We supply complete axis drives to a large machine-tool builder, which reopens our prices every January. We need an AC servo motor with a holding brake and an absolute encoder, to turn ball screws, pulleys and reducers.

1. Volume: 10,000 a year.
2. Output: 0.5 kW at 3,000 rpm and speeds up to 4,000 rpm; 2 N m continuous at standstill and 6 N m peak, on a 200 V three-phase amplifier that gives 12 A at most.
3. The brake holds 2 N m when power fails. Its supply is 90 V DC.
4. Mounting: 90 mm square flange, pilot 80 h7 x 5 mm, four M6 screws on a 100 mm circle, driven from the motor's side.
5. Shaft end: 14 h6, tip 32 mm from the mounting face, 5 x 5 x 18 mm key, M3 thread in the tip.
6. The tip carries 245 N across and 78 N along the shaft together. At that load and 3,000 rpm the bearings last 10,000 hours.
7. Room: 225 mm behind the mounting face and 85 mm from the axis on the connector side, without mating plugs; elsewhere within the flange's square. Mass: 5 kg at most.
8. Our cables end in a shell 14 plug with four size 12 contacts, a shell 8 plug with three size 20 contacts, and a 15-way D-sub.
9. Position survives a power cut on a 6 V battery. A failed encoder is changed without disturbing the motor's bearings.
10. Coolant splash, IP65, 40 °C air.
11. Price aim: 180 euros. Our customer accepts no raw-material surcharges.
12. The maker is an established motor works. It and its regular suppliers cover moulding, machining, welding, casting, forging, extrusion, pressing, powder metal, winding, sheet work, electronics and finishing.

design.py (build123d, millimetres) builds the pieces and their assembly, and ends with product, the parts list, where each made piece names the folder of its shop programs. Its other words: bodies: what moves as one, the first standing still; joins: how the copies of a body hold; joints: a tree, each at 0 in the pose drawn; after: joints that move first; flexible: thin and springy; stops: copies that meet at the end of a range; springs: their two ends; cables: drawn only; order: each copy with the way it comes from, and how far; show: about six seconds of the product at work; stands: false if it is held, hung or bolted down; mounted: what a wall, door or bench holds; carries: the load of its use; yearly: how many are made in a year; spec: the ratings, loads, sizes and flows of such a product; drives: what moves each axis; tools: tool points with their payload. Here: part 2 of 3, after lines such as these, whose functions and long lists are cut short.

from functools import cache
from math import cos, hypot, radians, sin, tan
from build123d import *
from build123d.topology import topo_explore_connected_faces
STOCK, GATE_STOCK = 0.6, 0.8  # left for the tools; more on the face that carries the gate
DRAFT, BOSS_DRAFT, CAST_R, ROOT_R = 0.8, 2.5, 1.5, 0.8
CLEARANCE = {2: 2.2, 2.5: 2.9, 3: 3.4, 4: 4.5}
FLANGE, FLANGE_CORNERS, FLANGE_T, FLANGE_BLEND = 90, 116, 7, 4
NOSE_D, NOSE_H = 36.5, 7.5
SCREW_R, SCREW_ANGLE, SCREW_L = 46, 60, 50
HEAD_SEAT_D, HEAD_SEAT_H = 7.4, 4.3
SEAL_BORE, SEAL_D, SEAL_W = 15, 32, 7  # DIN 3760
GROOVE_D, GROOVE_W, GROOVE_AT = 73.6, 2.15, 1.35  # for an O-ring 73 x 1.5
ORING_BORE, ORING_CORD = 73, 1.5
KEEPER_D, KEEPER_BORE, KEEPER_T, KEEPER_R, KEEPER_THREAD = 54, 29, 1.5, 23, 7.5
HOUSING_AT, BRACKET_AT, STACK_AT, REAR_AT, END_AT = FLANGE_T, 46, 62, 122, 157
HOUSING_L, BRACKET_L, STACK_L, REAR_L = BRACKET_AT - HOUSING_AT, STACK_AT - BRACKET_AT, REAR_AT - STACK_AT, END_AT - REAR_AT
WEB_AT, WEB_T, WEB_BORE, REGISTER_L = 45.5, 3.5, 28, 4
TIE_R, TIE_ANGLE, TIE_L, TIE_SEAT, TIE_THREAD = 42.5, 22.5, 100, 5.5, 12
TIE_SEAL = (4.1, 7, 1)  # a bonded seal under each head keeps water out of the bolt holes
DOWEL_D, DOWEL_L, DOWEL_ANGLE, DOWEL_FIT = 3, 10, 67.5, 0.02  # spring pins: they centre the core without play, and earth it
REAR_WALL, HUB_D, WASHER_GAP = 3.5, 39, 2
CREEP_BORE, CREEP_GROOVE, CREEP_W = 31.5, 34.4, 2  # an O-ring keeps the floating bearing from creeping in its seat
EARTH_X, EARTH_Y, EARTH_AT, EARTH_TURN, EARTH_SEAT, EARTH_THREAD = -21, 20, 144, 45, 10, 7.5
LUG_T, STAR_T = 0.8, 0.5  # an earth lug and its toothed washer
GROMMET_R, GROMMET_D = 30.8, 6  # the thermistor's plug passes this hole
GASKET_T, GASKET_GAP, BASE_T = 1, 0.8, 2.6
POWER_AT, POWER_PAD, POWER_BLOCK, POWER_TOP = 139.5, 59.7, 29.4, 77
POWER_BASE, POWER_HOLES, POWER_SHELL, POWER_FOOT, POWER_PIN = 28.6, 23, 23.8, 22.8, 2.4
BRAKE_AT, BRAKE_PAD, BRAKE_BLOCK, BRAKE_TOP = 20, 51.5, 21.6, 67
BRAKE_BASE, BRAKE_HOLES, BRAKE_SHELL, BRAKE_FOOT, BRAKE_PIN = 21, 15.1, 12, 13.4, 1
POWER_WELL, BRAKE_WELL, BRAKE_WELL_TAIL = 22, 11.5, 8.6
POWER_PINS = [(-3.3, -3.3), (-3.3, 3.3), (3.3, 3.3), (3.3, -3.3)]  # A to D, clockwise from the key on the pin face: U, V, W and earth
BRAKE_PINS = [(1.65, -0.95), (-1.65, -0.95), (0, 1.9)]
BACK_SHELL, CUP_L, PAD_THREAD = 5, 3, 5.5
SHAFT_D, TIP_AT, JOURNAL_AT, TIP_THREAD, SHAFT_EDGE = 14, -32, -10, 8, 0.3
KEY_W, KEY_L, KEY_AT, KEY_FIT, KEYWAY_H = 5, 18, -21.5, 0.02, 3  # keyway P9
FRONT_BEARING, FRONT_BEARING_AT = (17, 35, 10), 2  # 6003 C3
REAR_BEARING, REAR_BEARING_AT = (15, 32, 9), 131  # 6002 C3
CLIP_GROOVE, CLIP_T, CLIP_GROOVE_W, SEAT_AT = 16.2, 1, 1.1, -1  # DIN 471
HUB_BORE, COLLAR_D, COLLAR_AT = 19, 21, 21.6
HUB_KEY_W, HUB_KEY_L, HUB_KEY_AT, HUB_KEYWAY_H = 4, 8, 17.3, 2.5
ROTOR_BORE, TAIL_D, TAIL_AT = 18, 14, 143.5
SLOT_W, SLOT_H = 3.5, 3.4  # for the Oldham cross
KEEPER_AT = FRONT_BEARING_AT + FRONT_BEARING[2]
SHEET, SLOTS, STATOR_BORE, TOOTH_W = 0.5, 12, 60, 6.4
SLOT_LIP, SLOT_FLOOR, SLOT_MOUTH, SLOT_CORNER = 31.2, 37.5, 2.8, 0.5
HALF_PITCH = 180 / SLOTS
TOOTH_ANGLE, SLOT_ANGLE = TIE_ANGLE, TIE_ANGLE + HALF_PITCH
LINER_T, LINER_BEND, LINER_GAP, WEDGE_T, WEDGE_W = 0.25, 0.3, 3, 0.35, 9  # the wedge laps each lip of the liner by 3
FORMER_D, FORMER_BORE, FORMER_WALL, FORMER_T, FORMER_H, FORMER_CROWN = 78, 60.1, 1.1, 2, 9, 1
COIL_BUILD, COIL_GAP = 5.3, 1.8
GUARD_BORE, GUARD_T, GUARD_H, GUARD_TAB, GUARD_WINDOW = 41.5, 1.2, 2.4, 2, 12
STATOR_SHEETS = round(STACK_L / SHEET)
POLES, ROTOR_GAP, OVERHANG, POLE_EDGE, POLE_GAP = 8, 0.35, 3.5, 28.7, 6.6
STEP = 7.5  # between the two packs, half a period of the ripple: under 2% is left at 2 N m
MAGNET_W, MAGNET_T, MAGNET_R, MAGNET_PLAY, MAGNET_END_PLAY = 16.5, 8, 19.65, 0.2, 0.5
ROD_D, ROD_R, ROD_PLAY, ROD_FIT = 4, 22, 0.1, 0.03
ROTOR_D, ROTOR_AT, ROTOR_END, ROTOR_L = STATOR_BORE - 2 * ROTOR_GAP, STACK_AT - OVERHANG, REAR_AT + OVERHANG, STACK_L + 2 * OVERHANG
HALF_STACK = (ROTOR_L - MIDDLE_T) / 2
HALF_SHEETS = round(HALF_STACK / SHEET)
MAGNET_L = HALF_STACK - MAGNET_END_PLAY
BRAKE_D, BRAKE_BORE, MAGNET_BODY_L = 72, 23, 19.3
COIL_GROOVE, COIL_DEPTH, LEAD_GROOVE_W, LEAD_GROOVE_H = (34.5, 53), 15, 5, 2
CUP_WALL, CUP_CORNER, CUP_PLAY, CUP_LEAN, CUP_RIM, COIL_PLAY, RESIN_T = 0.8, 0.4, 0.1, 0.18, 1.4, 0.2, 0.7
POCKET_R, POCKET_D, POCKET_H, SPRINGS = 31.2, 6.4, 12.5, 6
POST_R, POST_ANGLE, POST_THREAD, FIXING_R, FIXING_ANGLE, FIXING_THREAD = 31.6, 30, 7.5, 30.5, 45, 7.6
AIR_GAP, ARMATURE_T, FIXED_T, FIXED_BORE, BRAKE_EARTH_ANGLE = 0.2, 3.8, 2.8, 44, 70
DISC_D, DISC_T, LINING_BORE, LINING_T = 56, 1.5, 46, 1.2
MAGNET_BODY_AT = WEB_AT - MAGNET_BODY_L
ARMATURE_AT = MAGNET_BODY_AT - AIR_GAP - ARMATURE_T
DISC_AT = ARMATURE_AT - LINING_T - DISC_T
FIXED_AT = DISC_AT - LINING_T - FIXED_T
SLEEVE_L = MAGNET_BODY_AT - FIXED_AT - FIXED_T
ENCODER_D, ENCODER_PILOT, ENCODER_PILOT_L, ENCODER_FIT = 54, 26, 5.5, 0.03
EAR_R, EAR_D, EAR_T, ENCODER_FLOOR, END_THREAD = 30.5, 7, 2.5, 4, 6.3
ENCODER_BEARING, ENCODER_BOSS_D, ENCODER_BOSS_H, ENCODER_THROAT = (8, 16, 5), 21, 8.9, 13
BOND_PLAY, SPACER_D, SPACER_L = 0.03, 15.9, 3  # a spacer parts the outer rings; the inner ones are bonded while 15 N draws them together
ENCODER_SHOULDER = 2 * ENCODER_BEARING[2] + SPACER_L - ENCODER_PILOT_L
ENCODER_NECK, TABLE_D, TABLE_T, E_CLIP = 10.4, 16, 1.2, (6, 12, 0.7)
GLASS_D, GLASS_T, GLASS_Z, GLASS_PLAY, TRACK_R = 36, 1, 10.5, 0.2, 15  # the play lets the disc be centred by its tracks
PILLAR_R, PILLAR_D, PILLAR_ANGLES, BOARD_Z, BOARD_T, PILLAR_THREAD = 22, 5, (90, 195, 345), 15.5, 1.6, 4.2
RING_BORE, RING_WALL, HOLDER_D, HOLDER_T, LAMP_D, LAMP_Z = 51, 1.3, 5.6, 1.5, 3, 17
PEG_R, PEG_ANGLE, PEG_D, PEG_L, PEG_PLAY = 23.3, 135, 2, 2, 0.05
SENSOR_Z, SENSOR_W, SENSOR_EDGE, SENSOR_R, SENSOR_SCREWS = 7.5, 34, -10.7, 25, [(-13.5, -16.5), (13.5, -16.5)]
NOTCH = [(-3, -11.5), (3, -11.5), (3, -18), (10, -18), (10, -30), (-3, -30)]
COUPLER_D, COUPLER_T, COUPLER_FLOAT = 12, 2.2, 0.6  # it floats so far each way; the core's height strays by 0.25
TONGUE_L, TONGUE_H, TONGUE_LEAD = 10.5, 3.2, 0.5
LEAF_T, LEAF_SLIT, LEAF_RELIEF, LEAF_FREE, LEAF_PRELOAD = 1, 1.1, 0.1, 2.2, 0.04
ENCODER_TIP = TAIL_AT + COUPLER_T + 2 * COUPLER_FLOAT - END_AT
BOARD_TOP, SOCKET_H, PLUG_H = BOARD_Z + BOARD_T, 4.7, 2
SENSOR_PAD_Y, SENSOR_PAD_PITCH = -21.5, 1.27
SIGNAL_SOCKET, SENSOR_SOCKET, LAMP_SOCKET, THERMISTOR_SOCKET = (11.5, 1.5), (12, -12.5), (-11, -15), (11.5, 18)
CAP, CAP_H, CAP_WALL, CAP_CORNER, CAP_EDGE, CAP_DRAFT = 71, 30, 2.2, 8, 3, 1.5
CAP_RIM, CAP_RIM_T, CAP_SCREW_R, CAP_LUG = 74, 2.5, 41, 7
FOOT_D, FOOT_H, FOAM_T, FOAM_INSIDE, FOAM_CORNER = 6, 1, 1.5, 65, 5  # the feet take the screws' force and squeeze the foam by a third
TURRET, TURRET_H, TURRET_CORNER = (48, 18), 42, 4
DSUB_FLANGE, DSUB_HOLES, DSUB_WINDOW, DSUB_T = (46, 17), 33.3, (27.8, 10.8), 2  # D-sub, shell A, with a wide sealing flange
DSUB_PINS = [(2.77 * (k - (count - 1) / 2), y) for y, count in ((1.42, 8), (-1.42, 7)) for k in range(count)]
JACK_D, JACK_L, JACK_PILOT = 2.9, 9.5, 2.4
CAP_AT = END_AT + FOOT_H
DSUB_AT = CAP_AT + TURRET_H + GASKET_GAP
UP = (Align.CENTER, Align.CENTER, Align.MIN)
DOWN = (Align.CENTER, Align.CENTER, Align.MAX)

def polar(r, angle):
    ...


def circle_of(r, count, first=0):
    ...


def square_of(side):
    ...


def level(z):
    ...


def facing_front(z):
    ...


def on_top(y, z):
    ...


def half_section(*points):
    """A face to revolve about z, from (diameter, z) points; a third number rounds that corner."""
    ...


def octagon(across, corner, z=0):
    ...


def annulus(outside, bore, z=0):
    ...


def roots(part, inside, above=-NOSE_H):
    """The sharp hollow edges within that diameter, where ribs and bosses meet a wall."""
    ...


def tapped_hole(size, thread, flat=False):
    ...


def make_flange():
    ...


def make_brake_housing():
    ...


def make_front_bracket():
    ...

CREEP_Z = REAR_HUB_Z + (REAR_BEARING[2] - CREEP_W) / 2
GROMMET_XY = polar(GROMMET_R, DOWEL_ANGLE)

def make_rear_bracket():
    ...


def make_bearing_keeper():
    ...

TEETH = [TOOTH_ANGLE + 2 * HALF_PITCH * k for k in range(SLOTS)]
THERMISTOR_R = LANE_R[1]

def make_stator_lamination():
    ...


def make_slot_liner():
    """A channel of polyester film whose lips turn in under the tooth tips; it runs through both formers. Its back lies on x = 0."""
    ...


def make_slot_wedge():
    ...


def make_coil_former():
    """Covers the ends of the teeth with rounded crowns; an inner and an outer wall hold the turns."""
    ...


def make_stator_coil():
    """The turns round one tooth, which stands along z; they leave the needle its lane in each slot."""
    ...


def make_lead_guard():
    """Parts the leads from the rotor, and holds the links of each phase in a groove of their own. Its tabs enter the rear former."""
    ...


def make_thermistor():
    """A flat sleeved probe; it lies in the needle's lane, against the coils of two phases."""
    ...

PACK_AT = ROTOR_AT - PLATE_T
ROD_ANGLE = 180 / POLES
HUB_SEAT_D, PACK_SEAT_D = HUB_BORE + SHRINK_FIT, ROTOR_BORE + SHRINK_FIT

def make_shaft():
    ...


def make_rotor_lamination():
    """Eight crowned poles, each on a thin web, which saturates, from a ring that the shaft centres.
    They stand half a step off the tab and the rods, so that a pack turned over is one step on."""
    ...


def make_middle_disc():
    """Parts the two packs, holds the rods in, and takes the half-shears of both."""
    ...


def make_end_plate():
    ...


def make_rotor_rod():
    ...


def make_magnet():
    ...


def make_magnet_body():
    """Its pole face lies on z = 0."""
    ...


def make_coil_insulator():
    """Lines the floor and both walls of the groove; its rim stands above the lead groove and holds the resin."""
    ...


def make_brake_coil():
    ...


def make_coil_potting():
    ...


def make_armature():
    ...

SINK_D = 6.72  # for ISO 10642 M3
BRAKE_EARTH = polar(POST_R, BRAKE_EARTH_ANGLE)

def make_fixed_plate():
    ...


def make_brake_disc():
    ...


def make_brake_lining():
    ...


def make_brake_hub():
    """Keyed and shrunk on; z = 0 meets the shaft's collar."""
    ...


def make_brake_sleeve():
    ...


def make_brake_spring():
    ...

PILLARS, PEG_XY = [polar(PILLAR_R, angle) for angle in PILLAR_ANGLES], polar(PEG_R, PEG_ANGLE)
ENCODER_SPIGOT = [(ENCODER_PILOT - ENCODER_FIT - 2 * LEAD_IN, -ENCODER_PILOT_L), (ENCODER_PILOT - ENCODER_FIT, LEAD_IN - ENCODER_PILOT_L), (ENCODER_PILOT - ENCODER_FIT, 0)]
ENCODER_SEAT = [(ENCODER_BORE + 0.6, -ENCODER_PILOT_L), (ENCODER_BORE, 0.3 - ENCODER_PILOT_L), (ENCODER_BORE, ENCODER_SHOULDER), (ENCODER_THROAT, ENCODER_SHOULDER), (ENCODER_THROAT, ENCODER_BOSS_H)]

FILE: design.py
@cache
def encoder_housing_casting():
    tip = -ENCODER_PILOT_L - STOCK
    with BuildPart() as casting:
        with BuildSketch(level(-GATE_STOCK)):
            Circle(ENCODER_D / 2)
            with PolarLocations(EAR_R - 3, 4, TIE_ANGLE):
                SlotCenterToCenter(6, EAR_D)
        extrude(amount=EAR_T + GATE_STOCK, taper=BOSS_DRAFT)
        revolve(half_section((0, tip), (ENCODER_PILOT + 0.9, tip), (ENCODER_PILOT + 1.4, -GATE_STOCK, 0.6), (ENCODER_PILOT + 4, -GATE_STOCK),
                             (RING_BORE - 0.2, EAR_T), (RING_BORE - 0.4, ENCODER_FLOOR), (ENCODER_BOSS_D, ENCODER_FLOOR), (ENCODER_BOSS_D - 0.4, ENCODER_BOSS_H), (0, ENCODER_BOSS_H)), Axis.Z)
        with Locations(*[(x, y, ENCODER_FLOOR) for x, y in PILLARS]):
            Cone(PILLAR_D / 2 + 0.4, PILLAR_D / 2, BOARD_Z - ENCODER_FLOOR, align=UP)
        with Locations(*[(x, y, ENCODER_FLOOR) for x, y in SENSOR_SCREWS]):
            Cone(PILLAR_D / 2 + 0.2, PILLAR_D / 2, SENSOR_Z - ENCODER_FLOOR, align=UP)
        fillet(roots(casting.part, RING_BORE, EAR_T + 1), 0.5)
        revolve(half_section((0, tip), (ENCODER_BEARING[1] - 0.7, tip), (ENCODER_BEARING[1] - 1.7, ENCODER_SHOULDER - STOCK), (ENCODER_THROAT - 0.6, ENCODER_SHOULDER - STOCK),
                             (ENCODER_THROAT - 0.9, ENCODER_BOSS_H), (0, ENCODER_BOSS_H)), Axis.Z, mode=Mode.SUBTRACT)
    return casting.part


def make_encoder_housing():
    with BuildPart() as housing:
        add(encoder_housing_casting())
        revolve(half_section((0, -10), (80, -10), (80, 0), *ENCODER_SPIGOT[::-1], *ENCODER_SEAT, (0, ENCODER_BOSS_H)), Axis.Z, mode=Mode.SUBTRACT)
        with PolarLocations(EAR_R, 4, TIE_ANGLE):
            Hole(CLEARANCE[3] / 2)
        with Locations(PEG_XY):
            Hole(PEG_D / 2)
        with Locations(*[(x, y, BOARD_Z) for x, y in PILLARS], *[(x, y, SENSOR_Z) for x, y in SENSOR_SCREWS]):
            add(tapped_hole(2, PILLAR_THREAD), mode=Mode.SUBTRACT)
    return housing.part


ENCODER_SEAT_D, GLASS_SEAT_D, ENCODER_TOP = ENCODER_BEARING[0] - BOND_PLAY, ENCODER_BEARING[0] - GLASS_PLAY, GLASS_Z + GLASS_T + 1
E_GROOVE_W = E_CLIP[2] + 0.05


def make_encoder_shaft():
    table = GLASS_Z - TABLE_T
    with BuildPart() as shaft:
        revolve(half_section((0, ENCODER_TIP), (ENCODER_SEAT_D - 0.6, ENCODER_TIP), (ENCODER_SEAT_D, ENCODER_TIP + 0.3), (ENCODER_SEAT_D, ENCODER_SHOULDER),
                             (ENCODER_NECK, ENCODER_SHOULDER), (ENCODER_NECK, table), (TABLE_D, table), (TABLE_D, GLASS_Z), (GLASS_SEAT_D, GLASS_Z),
                             (GLASS_SEAT_D, ENCODER_TOP - 0.3), (GLASS_SEAT_D - 0.6, ENCODER_TOP), (0, ENCODER_TOP)), Axis.Z)
        extrude(annulus(TABLE_D, E_CLIP[0], -ENCODER_PILOT_L - E_GROOVE_W), E_GROOVE_W, mode=Mode.SUBTRACT)
        with Locations((0, 0, ENCODER_TIP)):
            Box(SLOT_W, TABLE_D, SLOT_H, align=UP, mode=Mode.SUBTRACT)
    return shaft.part


def make_bearing_spacer():
    with BuildPart() as spacer:
        extrude(annulus(SPACER_D, ENCODER_THROAT), SPACER_L)
    return spacer.part


def oldham_cross(flank, land, waist):
    """A disc with a slit tongue on each side. From the tongue's middle: its stiff flank, and the land and waist of its leaf."""
    root, tip, back = COUPLER_T / 2, COUPLER_T / 2 + TONGUE_H, SLOT_W / 2 - LEAF_RELIEF - LEAF_T
    stiff = [(-flank, root), (back - LEAF_SLIT, root), (back - LEAF_SLIT, tip), (TONGUE_LEAD - SLOT_W / 2, tip), (-flank, tip - TONGUE_LEAD - flank + SLOT_W / 2)]
    leaf = [(back, root), (waist, root), *[(waist, root + LEAF_FREE), (land, root + LEAF_FREE)] * (land > waist), (land, tip - TONGUE_LEAD - land + SLOT_W / 2), (SLOT_W / 2 - TONGUE_LEAD, tip), (back, tip)]
    with BuildPart() as cross:
        Cylinder(COUPLER_D / 2, COUPLER_T)
        for plane in (Plane.XZ, Plane(origin=(0, 0, 0), x_dir=(0, 1, 0), z_dir=(-1, 0, 0))):
            with BuildSketch(plane):
                Polygon(*stiff, align=None)
                Polygon(*leaf, align=None)
            extrude(amount=TONGUE_L / 2, both=True)
    return cross.part


def make_coupler():
    """Each leaf holds its tongue's stiff flank against the slot with about 7 N: the cross slides under 3 N,
    and has no backlash up to 25 N mm, three times what the encoder takes at the motor's full acceleration."""
    return oldham_cross(SLOT_W / 2, SLOT_W / 2 + LEAF_PRELOAD, SLOT_W / 2 - LEAF_RELIEF)


RING_H = BOARD_Z - EAR_T


def make_dust_ring():
    """Closes the room round the disc, and holds the lamp over its tracks; a peg clocks it in the housing."""
    outside, lean, seat = RING_BORE + 2 * RING_WALL, 0.3, LAMP_Z - EAR_T
    with BuildPart() as ring:
        revolve(half_section((RING_BORE, 0), (outside, 0), (outside + lean, RING_H), (RING_BORE - lean, RING_H)), Axis.Z)
        with Locations((0, -TRACK_R, RING_H)):
            Box(HOLDER_D - 1, RING_BORE / 2 - TRACK_R + 0.5, HOLDER_T, align=(Align.CENTER, Align.MAX, Align.MAX))
            Cylinder(HOLDER_D / 2, 3, align=DOWN)
            Cylinder(HOLDER_D / 2, seat - RING_H, align=UP)
            Hole(LAMP_D / 2 + 0.025)
        fillet(roots(ring.part, RING_BORE + 1), 0.5)
        with BuildSketch(facing_front(RING_H)):
            with PolarLocations(PEG_R + 1, 1, -PEG_ANGLE):
                SlotCenterToCenter(2, PEG_D + 0.4)
        extrude(amount=BOARD_Z - ENCODER_FLOOR - 0.2, taper=0.6)
        with Locations((*PEG_XY, ENCODER_FLOOR - EAR_T - PEG_L)):
            Cylinder((PEG_D - PEG_PLAY) / 2, PEG_L + 1, align=UP)
    return ring.part


def make_code_disc():
    with BuildPart() as disc:
        extrude(annulus(GLASS_D, ENCODER_BEARING[0]), GLASS_T)
    return disc.part


def make_main_board():
    with BuildSketch() as notch:
        Polygon(*NOTCH[::-1], align=None)
        fillet(notch.vertices(), 1)
    with BuildPart() as board:
        Cylinder(ENCODER_D / 2, BOARD_T, align=UP)
        extrude(notch.sketch, BOARD_T, mode=Mode.SUBTRACT)
        with Locations(*PILLARS):
            Hole(CLEARANCE[2] / 2)
    return board.part


def make_sensor_board():
    with BuildPart() as board:
        with BuildSketch():
            Circle(SENSOR_R)
            with Locations((0, SENSOR_EDGE)):
                Rectangle(SENSOR_W, SENSOR_R, align=(Align.CENTER, Align.MAX), mode=Mode.INTERSECT)
        extrude(amount=BOARD_T)
        with Locations(*SENSOR_SCREWS):
            Hole(CLEARANCE[2] / 2)
    return board.part


# ---------------------------------------------------------------- Cap and gaskets
def cap_rim():
    with BuildSketch() as rim:
        add(octagon(CAP_RIM, CAP_CORNER))
        with PolarLocations(CAP_SCREW_R - 2, 4, DOWEL_ANGLE):
            SlotCenterToCenter(4, CAP_LUG)
    return rim.sketch


def cap_body(inset):
    """The cap's outside, or with an inset of one wall the room inside it."""
    with BuildPart() as body:
        extrude(octagon(CAP - 2 * inset, CAP_CORNER - inset), CAP_H - inset, taper=CAP_DRAFT)
        fillet(body.edges().group_by(Axis.Z)[-1], CAP_EDGE - inset)
        with BuildSketch(level(CAP_H - inset)):
            RectangleRounded(TURRET[0] - 2 * inset, TURRET[1] - 2 * inset, TURRET_CORNER - inset)
        extrude(amount=TURRET_H - CAP_H, taper=CAP_DRAFT)
        fillet(roots(body.part, CAP), ROOT_R + inset)
    return body.part


JACKS = [(-DSUB_HOLES / 2, 0), (DSUB_HOLES / 2, 0)]


def cap_room():
    with BuildPart() as room:
        add(cap_body(CAP_WALL))
        with Locations(*[(x, y, TURRET_H - CAP_WALL) for x, y in JACKS]):
            Cone(2.8, 3, JACK_L - 2, align=DOWN, mode=Mode.SUBTRACT)
    return room.part


def make_cap():
    with BuildPart() as cap:
        add(cap_body(0))
        extrude(cap_rim(), CAP_RIM_T)
        add(cap_room(), mode=Mode.SUBTRACT)
        with PolarLocations(CAP_SCREW_R, 4, DOWEL_ANGLE):
            Cone(FOOT_D / 2 - 0.05, FOOT_D / 2, FOOT_H, align=DOWN)
            Hole(CLEARANCE[3] / 2)
        with BuildSketch(level(TURRET_H)):
            RectangleRounded(DSUB_WINDOW[0] - 0.6, DSUB_WINDOW[1], 2)
        extrude(amount=-CAP_WALL, mode=Mode.SUBTRACT)
        with Locations(level(TURRET_H)), Locations(*JACKS):
            Hole(JACK_PILOT / 2, JACK_L - 1.5)
    return cap.part


def make_cap_gasket():
    with BuildPart() as gasket:
        with BuildSketch():
            add(octagon(CAP_RIM, FOAM_CORNER))
            add(octagon(FOAM_INSIDE, FOAM_CORNER), mode=Mode.SUBTRACT)
            with PolarLocations(CAP_SCREW_R, 4, DOWEL_ANGLE):
                Circle(FOOT_D / 2, mode=Mode.SUBTRACT)
        extrude(amount=FOAM_T)
    return gasket.part


def flat_gasket(base, bore, holes, screw):
    with BuildPart() as gasket:
        with BuildSketch():
            RectangleRounded(base, base, 2)
            Circle(bore / 2, mode=Mode.SUBTRACT)
            with Locations(*square_of(holes)):
                Circle(CLEARANCE[screw] / 2, mode=Mode.SUBTRACT)
        extrude(amount=GASKET_T)
    return gasket.part


def make_power_gasket():
    return flat_gasket(POWER_BASE + 0.8, POWER_WELL - 2, POWER_HOLES, 3)


def make_brake_gasket():
    return flat_gasket(BRAKE_BASE + 1.4, BRAKE_WELL, BRAKE_HOLES, 2.5)


def make_signal_gasket():
    with BuildPart() as gasket:
        with BuildSketch():
            RectangleRounded(TURRET[0] - 1, TURRET[1] - 1, TURRET_CORNER - 0.5)
            RectangleRounded(DSUB_WINDOW[0] - 0.6, DSUB_WINDOW[1], 2, mode=Mode.SUBTRACT)
            with Locations(*JACKS):
                Circle(CLEARANCE[3] / 2, mode=Mode.SUBTRACT)
        extrude(amount=GASKET_T)
    return gasket.part


# ---------------------------------------------------------------- Bought parts
def make_receptacle(base, holes, shell, foot, height, pins, pin, screw):
    """Shell and insert; the base's underside lies on z = 0."""
    floor, neck = height - 10, 0.8 * shell
    with BuildPart() as receptacle:
        with BuildSketch():
            RectangleRounded(base, base, 3)
        extrude(amount=BASE_T)
        revolve(half_section((0, -BACK_SHELL), (neck, -BACK_SHELL), (neck, BASE_T), (foot, BASE_T), (foot, BASE_T + 1), (shell, BASE_T + 1.5),
                             (shell, height - 2.2), (shell - 0.9, height - 1.7), (shell - 0.9, height), (shell - 2.4, height), (shell - 2.4, floor), (0, floor)), Axis.Z)
        with Locations((0, 1.2 - shell / 2, floor)):  # polarising key
            Box(1.5, 1.6, 9, align=UP)
        with Locations(*square_of(holes)):
            Hole(CLEARANCE[screw] / 2)
        with Locations(*pins):
            Hole(pin / 2)
    return receptacle.part


def make_contact(pin, height):
    """A pin with its solder cup."""
    with BuildPart() as contact:
        with Locations((0, 0, -BACK_SHELL - CUP_L)):
            Cylinder(pin / 2, height + BACK_SHELL + CUP_L - 1.5, align=UP)
            Cylinder(pin / 2 + 0.4, CUP_L, align=UP)
        fillet(contact.edges().sort_by(Axis.Z)[-1], 0.44 * pin)
    return contact.part


def make_signal_receptacle():
    with BuildPart() as receptacle:
        with BuildSketch():
            RectangleRounded(*DSUB_FLANGE, 1)
        extrude(amount=DSUB_T)
        for inset, mode in ((0, Mode.ADD), (0.4, Mode.SUBTRACT)):
            with BuildSketch(level(DSUB_T)) as shell:
                Trapezoid(26.6 - 2 * inset, 9.1 - 2 * inset, 80, rotation=180)
                fillet(shell.vertices(), 2.6 - inset)
            extrude(amount=5.9, mode=mode)
        with BuildSketch():
            RectangleRounded(DSUB_WINDOW[0] - 1.2, DSUB_WINDOW[1] - 0.6, 2)
        extrude(amount=-4)
        with Locations(*[(x, y, -7) for x, y in DSUB_PINS]):
            Cylinder(0.5, 12.2 + DSUB_T, align=UP)
        with Locations(*JACKS):
            Hole(1.55)
    return receptacle.part


def make_jack_screw():
    with BuildPart() as screw:
        with BuildSketch():
            RegularPolygon(4.75 / 2, 6, major_radius=False, rotation=30)
            Circle(1.42, mode=Mode.SUBTRACT)
        extrude(amount=4.8)
        Cylinder(2, 0.5, align=UP)
        Cylinder(JACK_D / 2, JACK_L, align=DOWN)
    return screw.part


def make_socket(ways):
    """Molex Pico-Clasp, top entry; from six ways on, the latch has a shroud."""
    with BuildPart() as socket:
        Box(ways + 2, 3, SOCKET_H, align=UP)
        if ways > 5:
            with Locations((0, -1.5)):
                Box(5, 3, SOCKET_H, align=UP)
        add(make_plug(ways), mode=Mode.SUBTRACT)
    return socket.part


def make_plug(ways):
    """Pico-Clasp housing, seated; the rib keys it."""
    with BuildPart() as plug:
        with Locations((0, 0, 1.25)):
            Box(ways + 1, 1.9, SOCKET_H - 1.25, align=UP)
            with Locations((ways / 2, 1)):
                Box(0.6, 0.4, SOCKET_H - 1.25, align=UP)
        with Locations((0, 0, SOCKET_H)):
            Box(ways + 2, 2.8, PLUG_H, align=UP)
    return plug.part


def make_cap_screw(size, length):
    """ISO 4762"""
    head, key = {3: (5.5, 2.5), 4: (7, 3)}[size]
    with BuildPart() as screw:
        revolve(half_section((0, -length), (0.78 * size, -length), (size, 0.12 * size - length), (size, 0), (head, 0), (head, 0.9 * size), (0.9 * head, size), (0, size)), Axis.Z)
        with BuildSketch(level(size)):
            RegularPolygon(key / 2, 6, major_radius=False)
        extrude(amount=-0.55 * size, mode=Mode.SUBTRACT)
    return screw.part


def make_button_screw(size, length):
    """ISO 7380"""
    head, high, key = 1.9 * size, 0.55 * size, {3: 2, 4: 2.5}[size]
    with BuildPart() as screw:
        revolve(half_section((0, -length), (0.77 * size, -length), (size, 0.12 * size - length), (size, 0), (head, 0), (head, 0.15 * high), (0.91 * head, 0.4 * high), (0.45 * head, high), (0, high)), Axis.Z)
        with BuildSketch(level(high)):
            RegularPolygon(key / 2, 6, major_radius=False)
        extrude(amount=-high / 1.5, mode=Mode.SUBTRACT)
    return screw.part


def make_sunk_screw(length):
    """ISO 10642 M3"""
    with BuildPart() as screw:
        revolve(half_section((0, -length), (2.4, -length), (3, 0.3 - length), (3, (3 - SINK_D) / 2), (SINK_D, 0), (0, 0)), Axis.Z)
        with BuildSketch():
            RegularPolygon(1, 6, major_radius=False)
        extrude(amount=-1.3, mode=Mode.SUBTRACT)
    return screw.part


def make_pan_screw(size, length):
    """ISO 7045"""
    head, high = {2: (4, 1.6), 2.5: (5, 2.1), 3: (5.6, 2.4), 4: (8, 3.1)}[size]
    with BuildPart() as screw:
        revolve(half_section((0, -length), (0.76 * size, -length), (size, 0.12 * size - length), (size, 0), (head, 0), (head, 0.45 * high), (0.6 * head, high), (0, high)), Axis.Z)
        with Locations((0, 0, high)), PolarLocations(0, 2, 0, 180):
            Box(0.5 * head, 0.12 * head, 0.6 * high, align=DOWN, mode=Mode.SUBTRACT)
    return screw.part


def make_bearing_ring(bearing, outer):
    # Balls, cage and seals are a rib of the inner ring, which runs in the outer ring's groove
    bore, outside, width = bearing
    split, rib = bore + 0.32 * (outside - bore), 0.1 * (outside - bore)
    gap = 0.1 * outer
    track = [(split + gap, 0), (split + gap, 0.3 * width), (split + gap + rib, width / 2), (split + gap, 0.7 * width), (split + gap, width)]
    seat = [(outside - 0.6, width), (outside, width - 0.3), (outside, 0.3), (outside - 0.6, 0)] if outer else [(bore, width), (bore, 0)]
    with BuildPart() as ring:
        revolve(half_section(*track, *seat), Axis.Z)
    return ring.part


def make_shaft_seal():
    with BuildPart() as seal:
        revolve(half_section((SEAL_D - 0.8, 0), (SEAL_D, 0.4), (SEAL_D, SEAL_W), (SEAL_D - 4, SEAL_W), (SEAL_D - 4, 2.5), (SEAL_BORE + 4.5, 2.5), (SEAL_BORE + 4.5, 6),
                             (SEAL_BORE + 1.5, 6), (SEAL_BORE, 5), (SEAL_BORE, 4.6), (SEAL_BORE + 1.8, 2.5), (SEAL_BORE + 0.2, 0.3), (SEAL_BORE + 1.2, 0.3),
                             (SEAL_BORE + 3, 1.2), (SEAL_BORE + 4.5, 1.2), (SEAL_BORE + 5.5, 0), (SEAL_D - 4, 0), (SEAL_D - 3.4, 0.3), (SEAL_D - 2.4, 0.3), (SEAL_D - 1.8, 0)), Axis.Z)
    return seal.part


def make_o_ring(bore):
    with BuildPart() as ring:
        Torus((bore + ORING_CORD) / 2, ORING_CORD / 2)
    return ring.part


def make_tie_seal():
    bore, outside, thick = TIE_SEAL
    with BuildPart() as seal:
        extrude(annulus(outside, bore), thick)
    return seal.part


def make_grommet():
    """Split, so that it closes round the leads once their plug is through."""
    with BuildPart() as grommet:
        revolve(half_section((1.4, -REAR_WALL), (GROMMET_D - 0.6, -REAR_WALL), (GROMMET_D + 0.2, 0.6 - REAR_WALL), (GROMMET_D + 0.2, 0), (GROMMET_D + 1, 0), (GROMMET_D + 1, 0.8), (1.4, 0.8)), Axis.Z)
    return grommet.part


def make_key(width, length):
    with BuildPart() as key:
        with BuildSketch():
            SlotOverall(length, width, rotation=90)
        extrude(amount=width)
        chamfer(key.edges().group_by(Axis.Z)[-1], 0.25)
    return key.part


def make_circlip():
    with BuildPart() as clip:
        with BuildSketch():
            with Locations((0, -0.5)):
                Circle(CLIP_GROOVE / 2 + 1.8)
            with Locations((-2.3, CLIP_GROOVE / 2 + 1.5), (2.3, CLIP_GROOVE / 2 + 1.5)):
                Circle(1.9)
                Circle(0.85, mode=Mode.SUBTRACT)
            Circle(CLIP_GROOVE / 2, mode=Mode.SUBTRACT)
            Rectangle(1, CLIP_GROOVE, align=(Align.CENTER, Align.MIN), mode=Mode.SUBTRACT)
        extrude(amount=CLIP_T)
    return clip.part


def make_e_clip():
    groove, outside, thick = E_CLIP
    with BuildPart() as clip:
        extrude(annulus(outside, groove), thick)
        Box(outside, 0.88 * groove, 3, align=(Align.MIN, Align.CENTER, Align.CENTER), mode=Mode.SUBTRACT)
    return clip.part


def make_wave_washer():
    """Four waves; the crests are drawn 0.2 into the bearing that they press."""
    strip, rise, step = 0.3, WASHER_GAP - 0.3 + 0.2, 7.25
    with BuildSketch(Plane.XZ) as wave:
        with BuildLine():
            crests = [(step * k, WASHER_GAP - strip - rise * (k % 2)) for k in range(-3, 4)]
            under = [Spline(a, b, tangents=[(1, 0), (1, 0)]) for a, b in zip(crests, crests[1:])]
            over = [Spline((a[0], a[1] + strip), (b[0], b[1] + strip), tangents=[(1, 0), (1, 0)]) for a, b in zip(crests, crests[1:])]
            Line(under[0] @ 0, over[0] @ 0)
            Line(under[-1] @ 1, over[-1] @ 1)
        make_face()
    with BuildPart() as washer:
        extrude(wave.sketch, REAR_BEARING[1], both=True)
        extrude(annulus(REAR_BEARING[1] - 0.6, ENCODER_PILOT + 0.5, -1), 4, mode=Mode.INTERSECT)
    return washer.part


def make_dowel():
    with BuildPart() as dowel:
        Cylinder(DOWEL_D / 2, DOWEL_L, align=UP)
        chamfer(dowel.edges().filter_by(GeomType.CIRCLE), 0.3)
    return dowel.part


def make_earth_lug(size):
    with BuildPart() as lug:
        extrude(annulus(2 * size, size + 0.3), LUG_T)
        with Locations((0, 0.75 * size, 0)):
            Box(0.75 * size, 1.5 * size, LUG_T, align=(Align.CENTER, Align.MIN, Align.MIN))
        with Locations((0, 1.75 * size, 0.375 * size)):
            Cylinder(0.375 * size, size, rotation=(90, 0, 0))
    return lug.part


def make_earth_washer(size):
    """DIN 6797 A, pressed flat."""
    with BuildPart() as washer:
        extrude(annulus(2 * size, size + 0.3), STAR_T)
        with PolarLocations(size, 8):
            Box(0.45 * size, 0.25 * size, 2, mode=Mode.SUBTRACT)
    return washer.part


def make_lamp():
    with BuildPart() as lamp:
        revolve(half_section((0, 0), (3.8, 0), (3.8, 1), (LAMP_D, 1), (LAMP_D, 3.7), (2.4, 4.6), (1.2, 5.1), (0, 5.2)), Axis.Z)
        with Locations((-1.25, 0), (1.25, 0)):
            Box(0.5, 0.5, 4, align=DOWN)
    return lamp.part


# ---------------------------------------------------------------- Assembly
AXIS_HEIGHT = FLANGE / 2
MOTOR = Plane((0, 0, AXIS_HEIGHT), x_dir=(-1, 0, 0), z_dir=(0, 1, 0)).location
POWER_SEAT, BRAKE_SEAT_Y = POWER_PAD + GASKET_GAP, BRAKE_PAD + GASKET_GAP
SQUEEZE = (GASKET_T - GASKET_GAP) / 2
GUARD_AT, THERMISTOR_AT = REAR_AT + FORMER_H, REAR_AT + FORMER_T


def at(station, xy=(0, 0), turn=0):
    return MOTOR * Pos(*xy, station) * Rot(Z=turn)


def reversed_at(station, xy=(0, 0)):
    return at(station, xy) * Rot(Y=180)


def atop(y, station, xy=(0, 0)):
    return MOTOR * on_top(y, station).location * Pos(*xy)


def spoke(station, r, angle):
    """A place at radius r whose z points outward and whose x lies along the shaft."""
    return at(station, polar(r, angle), angle) * Rot(Y=90)


if __name__ == "__main__":
    stator_sheet, rotor_sheet, liner, wedge = make_stator_lamination(), make_rotor_lamination(), make_slot_liner(), make_slot_wedge()
    former, coil, magnet, rod, end_plate = make_coil_former(), make_stator_coil(), make_magnet(), make_rotor_rod(), make_end_plate()
    lining, spring, sleeve, o_ring, dowel = make_brake_lining(), make_brake_spring(), make_brake_sleeve(), make_o_ring(ORING_BORE), make_dowel()
    flange_screw, tie_bolt, brake_screw = make_cap_screw(4, SCREW_L), make_cap_screw(4, TIE_L), make_button_screw(4, 10)
    button_m3, post_screw, jack_screw = make_button_screw(3, 8), make_sunk_screw(16), make_jack_screw()
    pan_m2, pan_m25, pan_m3 = make_pan_screw(2, 5), make_pan_screw(2.5, 8), make_pan_screw(3, 8)
    power_contact, brake_contact = make_contact(POWER_PIN, POWER_TOP - POWER_SEAT), make_contact(BRAKE_PIN, BRAKE_TOP - BRAKE_SEAT_Y)
    small_inner, small_outer = make_bearing_ring(ENCODER_BEARING, False), make_bearing_ring(ENCODER_BEARING, True)
    socket, plug, tie_seal, earth_washer = make_socket(8), make_plug(8), make_tie_seal(), make_earth_washer(4)
    middle = STACK_AT + STACK_L / 2
    small_bearings = [END_AT + ENCODER_SHOULDER - ENCODER_BEARING[2], END_AT - ENCODER_PILOT_L]
    packs = [(ROTOR_AT, STEP / 2), (ROTOR_END - HALF_STACK, -STEP / 2)]

    assembly = Compound(children=[
        at(0) * make_flange(),  # Flange-1
        at(HOUSING_AT) * make_brake_housing(),  # Brake housing-1
        at(BRACKET_AT) * make_front_bracket(),  # Front bracket-1
        at(REAR_AT) * make_rear_bracket(),  # Rear bracket-1
        *[reversed_at(HEAD_SEAT_H, xy) * flange_screw for xy in circle_of(SCREW_R, 4, SCREW_ANGLE)],  # Flange screw
        *[at(END_AT - TIE_SEAT, xy) * tie_seal for xy in circle_of(TIE_R, 4, TIE_ANGLE)],  # Tie bolt seal
        *[at(END_AT - TIE_SEAT + TIE_SEAL[2], xy) * tie_bolt for xy in circle_of(TIE_R, 4, TIE_ANGLE)],  # Tie bolt
        *[at(s - DOWEL_L / 2, xy) * dowel for s in (STACK_AT, REAR_AT) for xy in circle_of(TIE_R, 2, DOWEL_ANGLE)],  # Dowel
        *[at(s + GROOVE_AT + GROOVE_W / 2) * o_ring for s in (HOUSING_AT, BRACKET_AT)],  # O-ring
        at(-NOSE_H) * make_shaft_seal(),  # Shaft seal-1
        at(FRONT_BEARING_AT) * make_bearing_ring(FRONT_BEARING, True),  # Front bearing outer-1
        at(FRONT_BEARING_AT) * make_bearing_ring(FRONT_BEARING, False),  # Front bearing inner-1
        at(FRONT_BEARING_AT - CLIP_T) * make_circlip(),  # Circlip-1
        at(KEEPER_AT) * make_bearing_keeper(),  # Bearing keeper-1
        *[at(KEEPER_AT + KEEPER_T, xy) * button_m3 for xy in circle_of(KEEPER_R, 3, 90)],  # Keeper screw
        at(REAR_BEARING_AT) * make_bearing_ring(REAR_BEARING, True),  # Rear bearing outer-1
        at(REAR_BEARING_AT) * make_bearing_ring(REAR_BEARING, False),  # Rear bearing inner-1
        at(REAR_BEARING_AT + REAR_BEARING[2]) * make_wave_washer(),  # Wave washer-1
        at(REAR_AT + CREEP_Z + CREEP_W / 2) * make_o_ring(CREEP_BORE),  # Creep ring-1

        *[at(STACK_AT + SHEET * k) * stator_sheet for k in range(STATOR_SHEETS)],  # Stator lamination
        *[at(STACK_AT - FORMER_T, polar(SLOT_FLOOR, a + HALF_PITCH), a + HALF_PITCH) * liner for a in TEETH],  # Slot liner
        *[spoke(middle, SLOT_LIP + LINER_T, a + HALF_PITCH) * wedge for a in TEETH],  # Slot wedge
        at(STACK_AT, turn=2 * TOOTH_ANGLE) * Rot(X=180) * former,  # Coil former-1
        at(REAR_AT) * former,  # Coil former-2
        *[spoke(middle, 0, a) * coil for a in TEETH],  # Stator coil
        at(THERMISTOR_AT, polar(THERMISTOR_R, SLOT_ANGLE), SLOT_ANGLE) * make_thermistor(),  # Thermistor-1

        at(GUARD_AT) * make_lead_guard(),  # Lead guard-1
        at(END_AT, GROMMET_XY) * make_grommet(),  # Grommet-1

        at(0) * make_shaft(),  # Shaft-1
        atop(SHAFT_D / 2 - KEYWAY_H, KEY_AT) * make_key(KEY_W, KEY_L),  # Key-1
        atop(HUB_SEAT_D / 2 - HUB_KEYWAY_H, HUB_KEY_AT) * make_key(HUB_KEY_W, HUB_KEY_L),  # Hub key-1
        *[at(s) * end_plate for s in (PACK_AT, ROTOR_END)],  # End plate
        *[at(ROTOR_AT + SHEET * k) * rotor_sheet for k in range(HALF_SHEETS)],  # Rotor lamination
        at(ROTOR_AT + HALF_STACK) * make_middle_disc(),  # Middle disc-1
        *[reversed_at(ROTOR_END - SHEET * k) * rotor_sheet for k in reversed(range(HALF_SHEETS))],  # Rotor lamination
        *[at(s, turn=turn + 360 * k / POLES) * Pos(MAGNET_R) * magnet for s, turn in packs for k in range(POLES)],  # Magnet
        *[at(PACK_AT, xy) * rod for xy in circle_of(ROD_R, POLES, ROD_ANGLE)],  # Rotor rod

        at(MAGNET_BODY_AT) * make_magnet_body(),  # Magnet body-1
        at(MAGNET_BODY_AT) * make_coil_insulator(),  # Coil insulator-1
        at(MAGNET_BODY_AT) * make_brake_coil(),  # Brake coil-1
        at(MAGNET_BODY_AT) * make_coil_potting(),  # Coil potting-1
        *[at(MAGNET_BODY_AT - AIR_GAP, xy) * spring for xy in circle_of(POCKET_R, SPRINGS)],  # Brake spring
        at(ARMATURE_AT) * make_armature(),  # Armature-1
        at(DISC_AT) * make_brake_disc(),  # Brake disc-1
        *[at(s) * lining for s in (DISC_AT - LINING_T, DISC_AT + DISC_T)],  # Brake lining
        at(FIXED_AT) * make_fixed_plate(),  # Fixed plate-1
        *[at(MAGNET_BODY_AT - SLEEVE_L, xy) * sleeve for xy in circle_of(POST_R, 3, POST_ANGLE)],  # Brake sleeve
        *[reversed_at(FIXED_AT, xy) * post_screw for xy in circle_of(POST_R, 3, POST_ANGLE)],  # Post screw
        *[at(WEB_AT + WEB_T, xy) * brake_screw for xy in circle_of(FIXING_R, 3, FIXING_ANGLE)],  # Brake screw
        reversed_at(COLLAR_AT) * make_brake_hub(),  # Brake hub-1

        atop(POWER_PAD - SQUEEZE, POWER_AT) * make_power_gasket(),  # Power gasket-1
        atop(POWER_SEAT, POWER_AT) * make_receptacle(POWER_BASE, POWER_HOLES, POWER_SHELL, POWER_FOOT, POWER_TOP - POWER_SEAT, POWER_PINS, POWER_PIN, 3),  # Power receptacle-1
        *[atop(POWER_SEAT, POWER_AT, xy) * power_contact for xy in POWER_PINS],  # Power contact
        *[atop(POWER_SEAT + BASE_T, POWER_AT, xy) * button_m3 for xy in square_of(POWER_HOLES)],  # Power receptacle screw
        atop(BRAKE_PAD - SQUEEZE, BRAKE_AT) * make_brake_gasket(),  # Brake gasket-1
        atop(BRAKE_SEAT_Y, BRAKE_AT) * make_receptacle(BRAKE_BASE, BRAKE_HOLES, BRAKE_SHELL, BRAKE_FOOT, BRAKE_TOP - BRAKE_SEAT_Y, BRAKE_PINS, BRAKE_PIN, 2.5),  # Brake receptacle-1
        *[atop(BRAKE_SEAT_Y, BRAKE_AT, xy) * brake_contact for xy in BRAKE_PINS],  # Brake contact
        *[atop(BRAKE_SEAT_Y + BASE_T, BRAKE_AT, xy) * pan_m25 for xy in square_of(BRAKE_HOLES)],  # Brake receptacle screw
        *[reversed_at(EARTH_AT - s, (EARTH_X, EARTH_Y)) * earth_washer for s in (0, STAR_T + LUG_T)],  # Earth washer
        reversed_at(EARTH_AT - STAR_T, (EARTH_X, EARTH_Y)) * Rot(Z=EARTH_TURN) * make_earth_lug(4),  # Earth lug-1
        reversed_at(EARTH_AT - 2 * STAR_T - LUG_T, (EARTH_X, EARTH_Y)) * make_pan_screw(4, 8),  # Earth screw-1
        reversed_at(FIXED_AT, BRAKE_EARTH) * make_earth_washer(3),  # Brake earth washer-1
        reversed_at(FIXED_AT - STAR_T, BRAKE_EARTH) * Rot(Z=-BRAKE_EARTH_ANGLE) * make_earth_lug(3),  # Brake earth lug-1
        reversed_at(FIXED_AT - STAR_T - LUG_T, BRAKE_EARTH) * make_pan_screw(3, 5),  # Brake earth screw-1

        at((TAIL_AT + END_AT + ENCODER_TIP) / 2) * make_coupler(),  # Coupler-1
        at(END_AT) * make_encoder_housing(),  # Encoder housing-1
        *[at(END_AT + EAR_T, xy) * pan_m3 for xy in circle_of(EAR_R, 4, TIE_ANGLE)],  # Encoder screw
        *[at(s) * small_outer for s in small_bearings],  # Encoder bearing outer
        *[at(s) * small_inner for s in small_bearings],  # Encoder bearing inner
        at(small_bearings[0] - SPACER_L) * make_bearing_spacer(),  # Bearing spacer-1
        at(END_AT) * make_encoder_shaft(),  # Encoder shaft-1
        at(END_AT - ENCODER_PILOT_L - E_CLIP[2]) * make_e_clip(),  # E-clip-1
        at(END_AT + GLASS_Z) * make_code_disc(),  # Code disc-1
        at(END_AT + SENSOR_Z) * make_sensor_board(),  # Sensor board-1
        *[at(END_AT + SENSOR_Z + BOARD_T, xy) * pan_m2 for xy in SENSOR_SCREWS],  # Board screw
        at(END_AT + EAR_T) * make_dust_ring(),  # Dust ring-1
        reversed_at(END_AT + LAMP_Z + 1, (0, -TRACK_R)) * make_lamp(),  # Lamp-1
        at(END_AT + BOARD_Z) * make_main_board(),  # Main board-1
        *[at(END_AT + BOARD_TOP, xy) * pan_m2 for xy in PILLARS],  # Board screw
        *[at(END_AT + BOARD_TOP, xy) * socket for xy in (SIGNAL_SOCKET, SENSOR_SOCKET)],  # Socket
        *[at(END_AT + BOARD_TOP, xy) * plug for xy in (SIGNAL_SOCKET, SENSOR_SOCKET)],  # Plug
        at(END_AT + BOARD_TOP, LAMP_SOCKET) * make_socket(2),  # Lamp socket-1
        at(END_AT + BOARD_TOP, LAMP_SOCKET) * make_plug(2),  # Lamp plug-1
        at(END_AT + BOARD_TOP, THERMISTOR_SOCKET) * make_socket(2),  # Thermistor socket-1
        at(END_AT + BOARD_TOP, THERMISTOR_SOCKET) * make_plug(2),  # Thermistor plug-1

        at(END_AT - (FOAM_T - FOOT_H) / 2) * make_cap_gasket(),  # Cap gasket-1
        at(CAP_AT) * make_cap(),  # Cap-1
        *[at(CAP_AT + CAP_RIM_T, xy) * pan_m3 for xy in circle_of(CAP_SCREW_R, 4, DOWEL_ANGLE)],  # Cap screw
        at(CAP_AT + TURRET_H - SQUEEZE) * make_signal_gasket(),  # Signal gasket-1
        at(DSUB_AT) * make_signal_receptacle(),  # Signal receptacle-1
        *[at(DSUB_AT + DSUB_T, xy) * jack_screw for xy in JACKS],  # Jack screw
    ])


# ---------------------------------------------------------------- Product
FRONT, REAR, TOP = [0, -1, 0], [0, 1, 0], [0, 0, 1]
BODY_PAINT = "#3f4644 paint"


def point(x, y, station):
    return [round(v, 2) for v in (MOTOR * Pos(x, y, station)).position]


def copies(piece, count, first=1):
    return [f"{piece}-{k}" for k in range(first, first + count)]


def made(name, material, finish, **more):
    return {name: {"folder": name.lower().replace(" ", "_"), "material": material, "finish": finish, **more}}


def put(names, way=None, travel=0, **more):
    return {"put": [names] if isinstance(names, str) else names, **({"from": way, "travel": travel} if way else {}), **more}


def bearing(name, size):
    return {f"{name} outer": {"bought": f"BEARING {size}"}, f"{name} inner": {"bought": f"BEARING {size}"}}


def lead(d, colour, *way):
    """way: (x, y, station) and the heading there, in turn."""
    return {"d": d, "finish": f"{colour} plastic" if colour != "copper" else colour,
            "through": [["frame", point(*place), [-dx, ds, dy]] for place, (dx, dy, ds) in zip(way[::2], way[1::2])]}


def round_about(r, angle, station):
    """A place on a circle round the axis, and the heading along it."""
    return (*polar(r, angle), station), (*polar(1, angle + 90), 0)


def link(r, first, last):
    """The wire from one coil to the next: up through the guard, along its phase's groove, and down again."""
    stops = max(round((last - first) / 20), 1)
    run = [first + 7.5 + (last - first - 15) * k / stops for k in range(stops + 1)]
    return lead(0.7, "copper", (*polar(r, first + 3), COIL_END), BACK, *[v for a in run for v in round_about(r, a, GUARD_AT + GUARD_T + 0.6)], (*polar(r, last - 3), COIL_END), FORTH)


def to_power_pin(pin):
    x, y = POWER_PINS[pin]
    return (x, POWER_CUPS - 9, POWER_AT - y), RISE, (x, POWER_CUPS, POWER_AT - y), RISE


def phase_lead(colour, r, angle, pin):
    """From its coil, through the guard and a loop behind it that lets the receptacle be lifted for soldering, to its pin."""
    x, y = POWER_PINS[pin]
    return lead(1.55, colour, (*polar(r, angle - 3), COIL_END), BACK, (*polar(r, angle - 3), GUARD_END), BACK,
                (*polar(24, (3 * angle + 2 * 90) / 5), GUARD_END + 9), BACK, (x * (1.8 if y < 0 else 0.8), 35.5, GUARD_END + 12.5), (0, 1, -0.6), *to_power_pin(pin))


def brake_lead(x, y):
    """From the coil, over the insulator's rim, along the groove and once round the well, to its pin."""
    side, turn = (1 if x > 0 else -1), BRAKE_CUPS - 4
    return lead(1, "yellow", (-side, COIL_GROOVE[1] / 2 - 5, MAGNET_BODY_AT + CUP_RIM + RESIN_T), (0, 1, -0.8), (-side, COIL_GROOVE[1] / 2 - 1, GROOVE_MID), RISE, (-side, BRAKE_D / 2, GROOVE_MID), RISE,
                (-2.2 * side, turn - 1, BRAKE_AT + 3.5), (-0.4 * side, 0.2, -1), (-3.8 * side, turn - 0.5, BRAKE_AT - 0.5), FORTH, (0, turn + 0.5 * side, BRAKE_AT - 4), (side, 0, 0),
                (3.6 * side, turn + 1, BRAKE_AT - 1), (0, 0.5, 1), (x, BRAKE_CUPS, BRAKE_AT - y), RISE)


def brake_earth_lead():
    """From its lug on the fixed plate, over the plate's rim, to the third pin."""
    (x, y), (dx, dy), station = BRAKE_EARTH, polar(1, BRAKE_EARTH_ANGLE + 90), FIXED_AT - STAR_T - 1.1
    return lead(1, "green", (x + 6.75 * dx, y + 6.75 * dy, station), (dx, dy, 0), (0.8, BRAKE_D / 2 + 0.7, FIXED_AT - 0.45), (-0.2, 1, 0.6),
                (0, BRAKE_CUPS - 3, BRAKE_AT - BRAKE_PINS[2][1] - 0.3), (0, 1, 0.3), (0, BRAKE_CUPS, BRAKE_AT - BRAKE_PINS[2][1]), RISE)


def thermistor_lead(side):
    """From the probe, through the guard and the grommet, up beside the encoder and over to its plug."""
    (x, y), (u, v), probe = GROMMET_XY, THERMISTOR_SOCKET, polar(THERMISTOR_R, SLOT_ANGLE + 0.6 * side)
    return lead(0.6, "white", (*probe, THERMISTOR_AT), BACK, (*probe, GUARD_END + 1), BACK, (x - 0.32 * side, y, END_AT - REAR_WALL - 1), BACK, (x - 0.32 * side, y, END_AT + 2), BACK,
                (x - 0.4 * side, y, PLUG_AT - 1), BACK, ((x + u) / 2 - 0.5 * side, (y + v) / 2, PLUG_AT + 3.8), (0, -1, 0), (u - 0.5 * side, v, PLUG_AT), FORTH)


def signal_core(k, pin, colour):
    """From its solder cup to way k of the plug. Half a turn round the cap makes it 105 to 140 long, so that the cap lies beside the motor while the plug goes in."""
    (x, y), lane, way, r = DSUB_PINS[pin - 1], 0.8 * (k - 3.5), SIGNAL_SOCKET[0] + 3.5 - k, 24.5 + 0.7 * k
    return lead(0.6, colour, (x, y, DSUB_AT - 7), FORTH, (x - 3.5, lane, DSUB_AT - 12), (-1, 0, -0.4), (-19, lane, PLUG_AT + 4), (-1, 0, -0.4),
                *[v for angle in (200, 245, 290, 335) for v in round_about(r, angle, PLUG_AT + 2)], (way + 6, lane + SIGNAL_SOCKET[1], PLUG_AT + 4), LEFT, (way, SIGNAL_SOCKET[1], PLUG_AT), FORTH)


def sensor_core(k, colour):
    """From land k of the sensor board, through the notch in the main board, to its plug."""
    land, lane, way = (k - 3.5) * SENSOR_PAD_PITCH, 3.6 + 0.75 * k, SENSOR_SOCKET[0] - 3.5 + k
    return lead(0.5, colour, (land, SENSOR_PAD_Y, END_AT + SENSOR_Z + BOARD_T), (1, 0, 0.4), (lane, SENSOR_PAD_Y, END_AT + BOARD_Z), BACK,
                (lane, SENSOR_PAD_Y, PLUG_AT - 1), BACK, ((lane + way) / 2, (SENSOR_PAD_Y + SENSOR_SOCKET[1]) / 2, PLUG_AT + 4), (0.55, 0.85, 0), (way, SENSOR_SOCKET[1], PLUG_AT), FORTH)


SIGNAL_PINS = [8, 1, 14, 12, 13, 5, 6, 10]
CORE_COLOURS = ["red", "black", "orange", "yellow", "green", "blue", "white", "grey"]
LEFT, RIGHT = (-1, 0, 0), (1, 0, 0)
BACK, FORTH, RISE = (0, 0, 1), (0, 0, -1), (0, 1, 0)
COIL_END, GUARD_END = REAR_AT + FORMER_T + FORMER_CROWN + COIL_BUILD, GUARD_AT + GUARD_T + GUARD_H
POWER_CUPS, BRAKE_CUPS = POWER_SEAT - BACK_SHELL - CUP_L, BRAKE_SEAT_Y - BACK_SHELL - CUP_L
PLUG_AT, GROOVE_MID = END_AT + BOARD_TOP + SOCKET_H + PLUG_H, MAGNET_BODY_AT + CUP_RIM - 0.55
stator_sheets, rotor_sheets = copies("Stator lamination", STATOR_SHEETS), copies("Rotor lamination", 2 * HALF_SHEETS)
front_pack, rear_pack, front_magnets, rear_magnets = rotor_sheets[:HALF_SHEETS], rotor_sheets[HALF_SHEETS:], copies("Magnet", POLES), copies("Magnet", POLES, POLES + 1)
POWER_UNIT = "power receptacle MS24264R14T4P, shell 14, 4 pins of size 12, 600 V 23 A"
BRAKE_UNIT = "brake receptacle PC02A-8-33P, threaded shell 8, 3 pins of size 20, 600 V 7.5 A"

product = {
    "name": "AC servo motor with brake",
    "yearly": 10000,
    "pieces": {
        **made("Flange", "aluminium A380", "aluminium"),  # its cast rim is painted with the body
        **made("Brake housing", "aluminium A380", BODY_PAINT),
        **made("Front bracket", "aluminium A380", BODY_PAINT),
        **made("Rear bracket", "aluminium A380", BODY_PAINT),
        **made("Bearing keeper", "steel DC01", "zinc steel"),
        **made("Stator lamination", "electrical steel M400-50A", BODY_PAINT),  # only the rim is painted, on the finished stack, once its front edge is brushed free of burr
        **made("Slot liner", "PET", "white plastic", flexible=True),  # liner and wedge are polyester faced with aramid, class F
        **made("Slot wedge", "PET", "white plastic"),
        **made("Coil former", "PPS-GF40", "#b9a57c plastic"),
        **made("Lead guard", "PPS-GF40", "#b9a57c plastic"),
        **made("Shaft", "steel C45", "steel"),
        **made("Rotor lamination", "electrical steel M400-50A", "steel"),
        **made("Middle disc", "stainless steel 304", "stainless steel"),
        **made("End plate", "sintered stainless steel", "stainless steel"),
        **made("Rotor rod", "stainless steel 304", "stainless steel"),
        **made("Magnet body", "sintered steel", "blackened steel"),  # carbon-free soft iron
        **made("Coil insulator", "PBT-GF30 V0", "white plastic"),
        **made("Armature", "steel DC01", "zinc steel"),
        **made("Fixed plate", "steel DC01", "zinc steel"),
        **made("Brake disc", "stainless steel 304", "stainless steel"),
        **made("Brake lining", "bakelite", "#5a4632 plastic"),  # phenolic friction compound, friction 0.3 or more
        **made("Brake hub", "sintered steel", "steel"),
        **made("Brake sleeve", "sintered steel", "steel"),
        **made("Brake spring", "spring steel", "steel"),
        **made("Encoder housing", "aluminium A380", "aluminium"),
        **made("Encoder shaft", "stainless steel 303", "stainless steel"),
        **made("Bearing spacer", "sintered steel", "steel"),
        **made("Coupler", "PPSU", "#d9c9a0 plastic"),
        **made("Dust ring", "PBT-GF30", "black plastic"),
        **made("Main board", "FR4", "green"),
        **made("Sensor board", "FR4", "green"),
        **made("Cap", "PBT-GF30 V0", "#d8261c plastic"),
        **made("Cap gasket", "foam", "black rubber"),  # closed-cell nitrile
        "Power gasket": {"bought": "receptacle flange gasket, shell 14", "material": "rubber NBR", "finish": "black rubber", "grams": 0.7},
        "Brake gasket": {"bought": "receptacle flange gasket, shell 8", "material": "rubber NBR", "finish": "black rubber", "grams": 0.5},
        "Signal gasket": {"bought": "D-sub panel gasket, shell A", "material": "rubber NBR", "finish": "black rubber", "grams": 0.5},
        # The wire is bought and the coils are wound here
        "Stator coil": {"bought": "enamelled copper wire 0.65 mm, class H, 40 turns", "material": "copper", "finish": "copper", "grams": 18.7},
        "Brake coil": {"bought": "self-bonding enamelled copper wire 0.16 mm, 2300 turns, 90 V DC 30 W", "material": "copper", "finish": "copper", "grams": 57},
        "Coil potting": {"bought": "epoxy potting resin", "material": "epoxy", "finish": "black plastic", "grams": 2},
        "Thermistor": {"bought": "NTC winding sensor 100k, 200 C, in a double polyester sleeve, 4 kV", "material": "PET", "finish": "white plastic", "grams": 0.2},
        "Grommet": {"bought": "split cable grommet for a 6 mm hole", "material": "silicone", "finish": "black rubber", "grams": 0.1},
        "Magnet": {"bought": f"La-Co ferrite magnet, 0.44 T, 350 kA/m, ground to {MAGNET_W} x {MAGNET_T} x {MAGNET_L:g}", "material": "ferrite", "finish": "dark grey", "grams": 21.2},
        "Code disc": {"bought": "glass code disc 36 x 8 x 1, three nonius tracks", "material": "glass", "finish": "clear", "grams": 2.4},
        "Lamp": {"bought": "LED 3", "finish": "clear"},  # infrared, with a narrow beam, rated to 125 C
        "Shaft seal": {"bought": "radial shaft seal DIN 3760 AS 15 x 32 x 7 NBR", "material": "rubber NBR", "finish": "black rubber", "grams": 7},
        "O-ring": {"bought": f"ORING {ORING_BORE}x{ORING_CORD}", "material": "rubber NBR"},
        "Creep ring": {"bought": f"ORING {CREEP_BORE}x{ORING_CORD}", "material": "rubber NBR"},
        "Tie bolt seal": {"bought": "bonded sealing washer M4, 7 x 1, steel with an NBR lip", "material": "steel", "finish": "zinc steel", "grams": 0.15},
        **bearing("Front bearing", 6003), **bearing("Rear bearing", 6002), **bearing("Encoder bearing", 688),  # front and rear are sealed, and of clearance C3 for their tight seats
        "Wave washer": {"bought": "wave washer for a 32 mm bearing, 3.8 free, 60 N at 2", "material": "spring steel", "finish": "blackened steel", "grams": 0.6, "flexible": True},
        "Circlip": {"bought": "circlip DIN 471 17 x 1", "material": "spring steel", "finish": "blackened steel", "grams": 0.8, "flexible": True},
        "E-clip": {"bought": "DIN6799 6"},
        "Key": {"bought": "parallel key DIN 6885 A 5 x 5 x 18", "material": "steel C45", "finish": "steel", "grams": 3.3},
        "Hub key": {"bought": "parallel key DIN 6885 A 4 x 4 x 8", "material": "steel C45", "finish": "steel", "grams": 0.9},
        "Dowel": {"bought": f"coiled spring pin ISO 8750 {DOWEL_D} x {DOWEL_L}", "material": "spring steel", "finish": "steel", "grams": 0.4},
        "Power receptacle": {"bought": POWER_UNIT, "material": "aluminium", "finish": "#3b424a paint", "grams": 22},
        "Power contact": {"bought": POWER_UNIT, "material": "brass", "finish": "silver", "grams": 0.9},
        "Brake receptacle": {"bought": BRAKE_UNIT, "material": "aluminium", "finish": "#2f3130 paint", "grams": 8},
        "Brake contact": {"bought": BRAKE_UNIT, "material": "brass", "finish": "silver", "grams": 0.2},
        "Signal receptacle": {"bought": "IP67 D-sub DA-15 plug, solid body with a wide flange, solder cups", "material": "zinc", "finish": "zinc steel", "grams": 14},
        **{name: {"bought": f"Molex Pico-Clasp connector, {ways} ways, keyed, rated to 105 C", "material": "PA6", "finish": "white plastic", "grams": 0.1}
           for name, ways in (("Socket", 8), ("Plug", 8), ("Lamp socket", 2), ("Lamp plug", 2), ("Thermistor socket", 2), ("Thermistor plug", 2))},
        "Earth lug": {"bought": "ring terminal M4, 1.5 mm2", "material": "copper", "finish": "tin", "grams": 0.7},
        "Earth washer": {"bought": "toothed lock washer DIN 6797 A 4.3", "material": "spring steel", "finish": "zinc steel", "grams": 0.1},
        "Brake earth lug": {"bought": "ring terminal M3, 0.5 mm2", "material": "copper", "finish": "tin", "grams": 0.3},
        "Brake earth washer": {"bought": "toothed lock washer DIN 6797 A 3.2", "material": "spring steel", "finish": "zinc steel", "grams": 0.06},
        "Jack screw": {"bought": "D-sub jack screw 4-40 UNC, thread-forming tail 2.9 x 9.5", "material": "steel", "finish": "zinc steel", "grams": 0.9,
                       "threads": [{"male": True, "d": JACK_D, "pitch": -1.06, "from": [0, 0, 0], "to": [0, 0, -JACK_L]}]},
        "Flange screw": {"bought": f"ISO4762 M4x{SCREW_L}", "finish": "blackened steel"},
        "Tie bolt": {"bought": f"ISO4762 M4x{TIE_L}", "finish": "zinc steel"},
        "Brake screw": {"bought": "ISO7380 M4x10"},
        "Post screw": {"bought": "ISO10642 M3x16"},
        "Keeper screw": {"bought": "ISO7380 M3x8"},
        "Earth screw": {"bought": "ISO7045 M4x8"},
        "Brake earth screw": {"bought": "ISO7045 M3x5"},
        "Power receptacle screw": {"bought": "ISO7380 M3x8", "finish": "blackened steel"},
        "Brake receptacle screw": {"bought": "ISO7045 M2.5x8", "finish": "blackened steel"},
        "Encoder screw": {"bought": "ISO7045 M3x8"},
        "Cap screw": {"bought": "ISO7045 M3x8", "finish": "blackened steel"},
        "Board screw": {"bought": "ISO7045 M2x5"},
    },
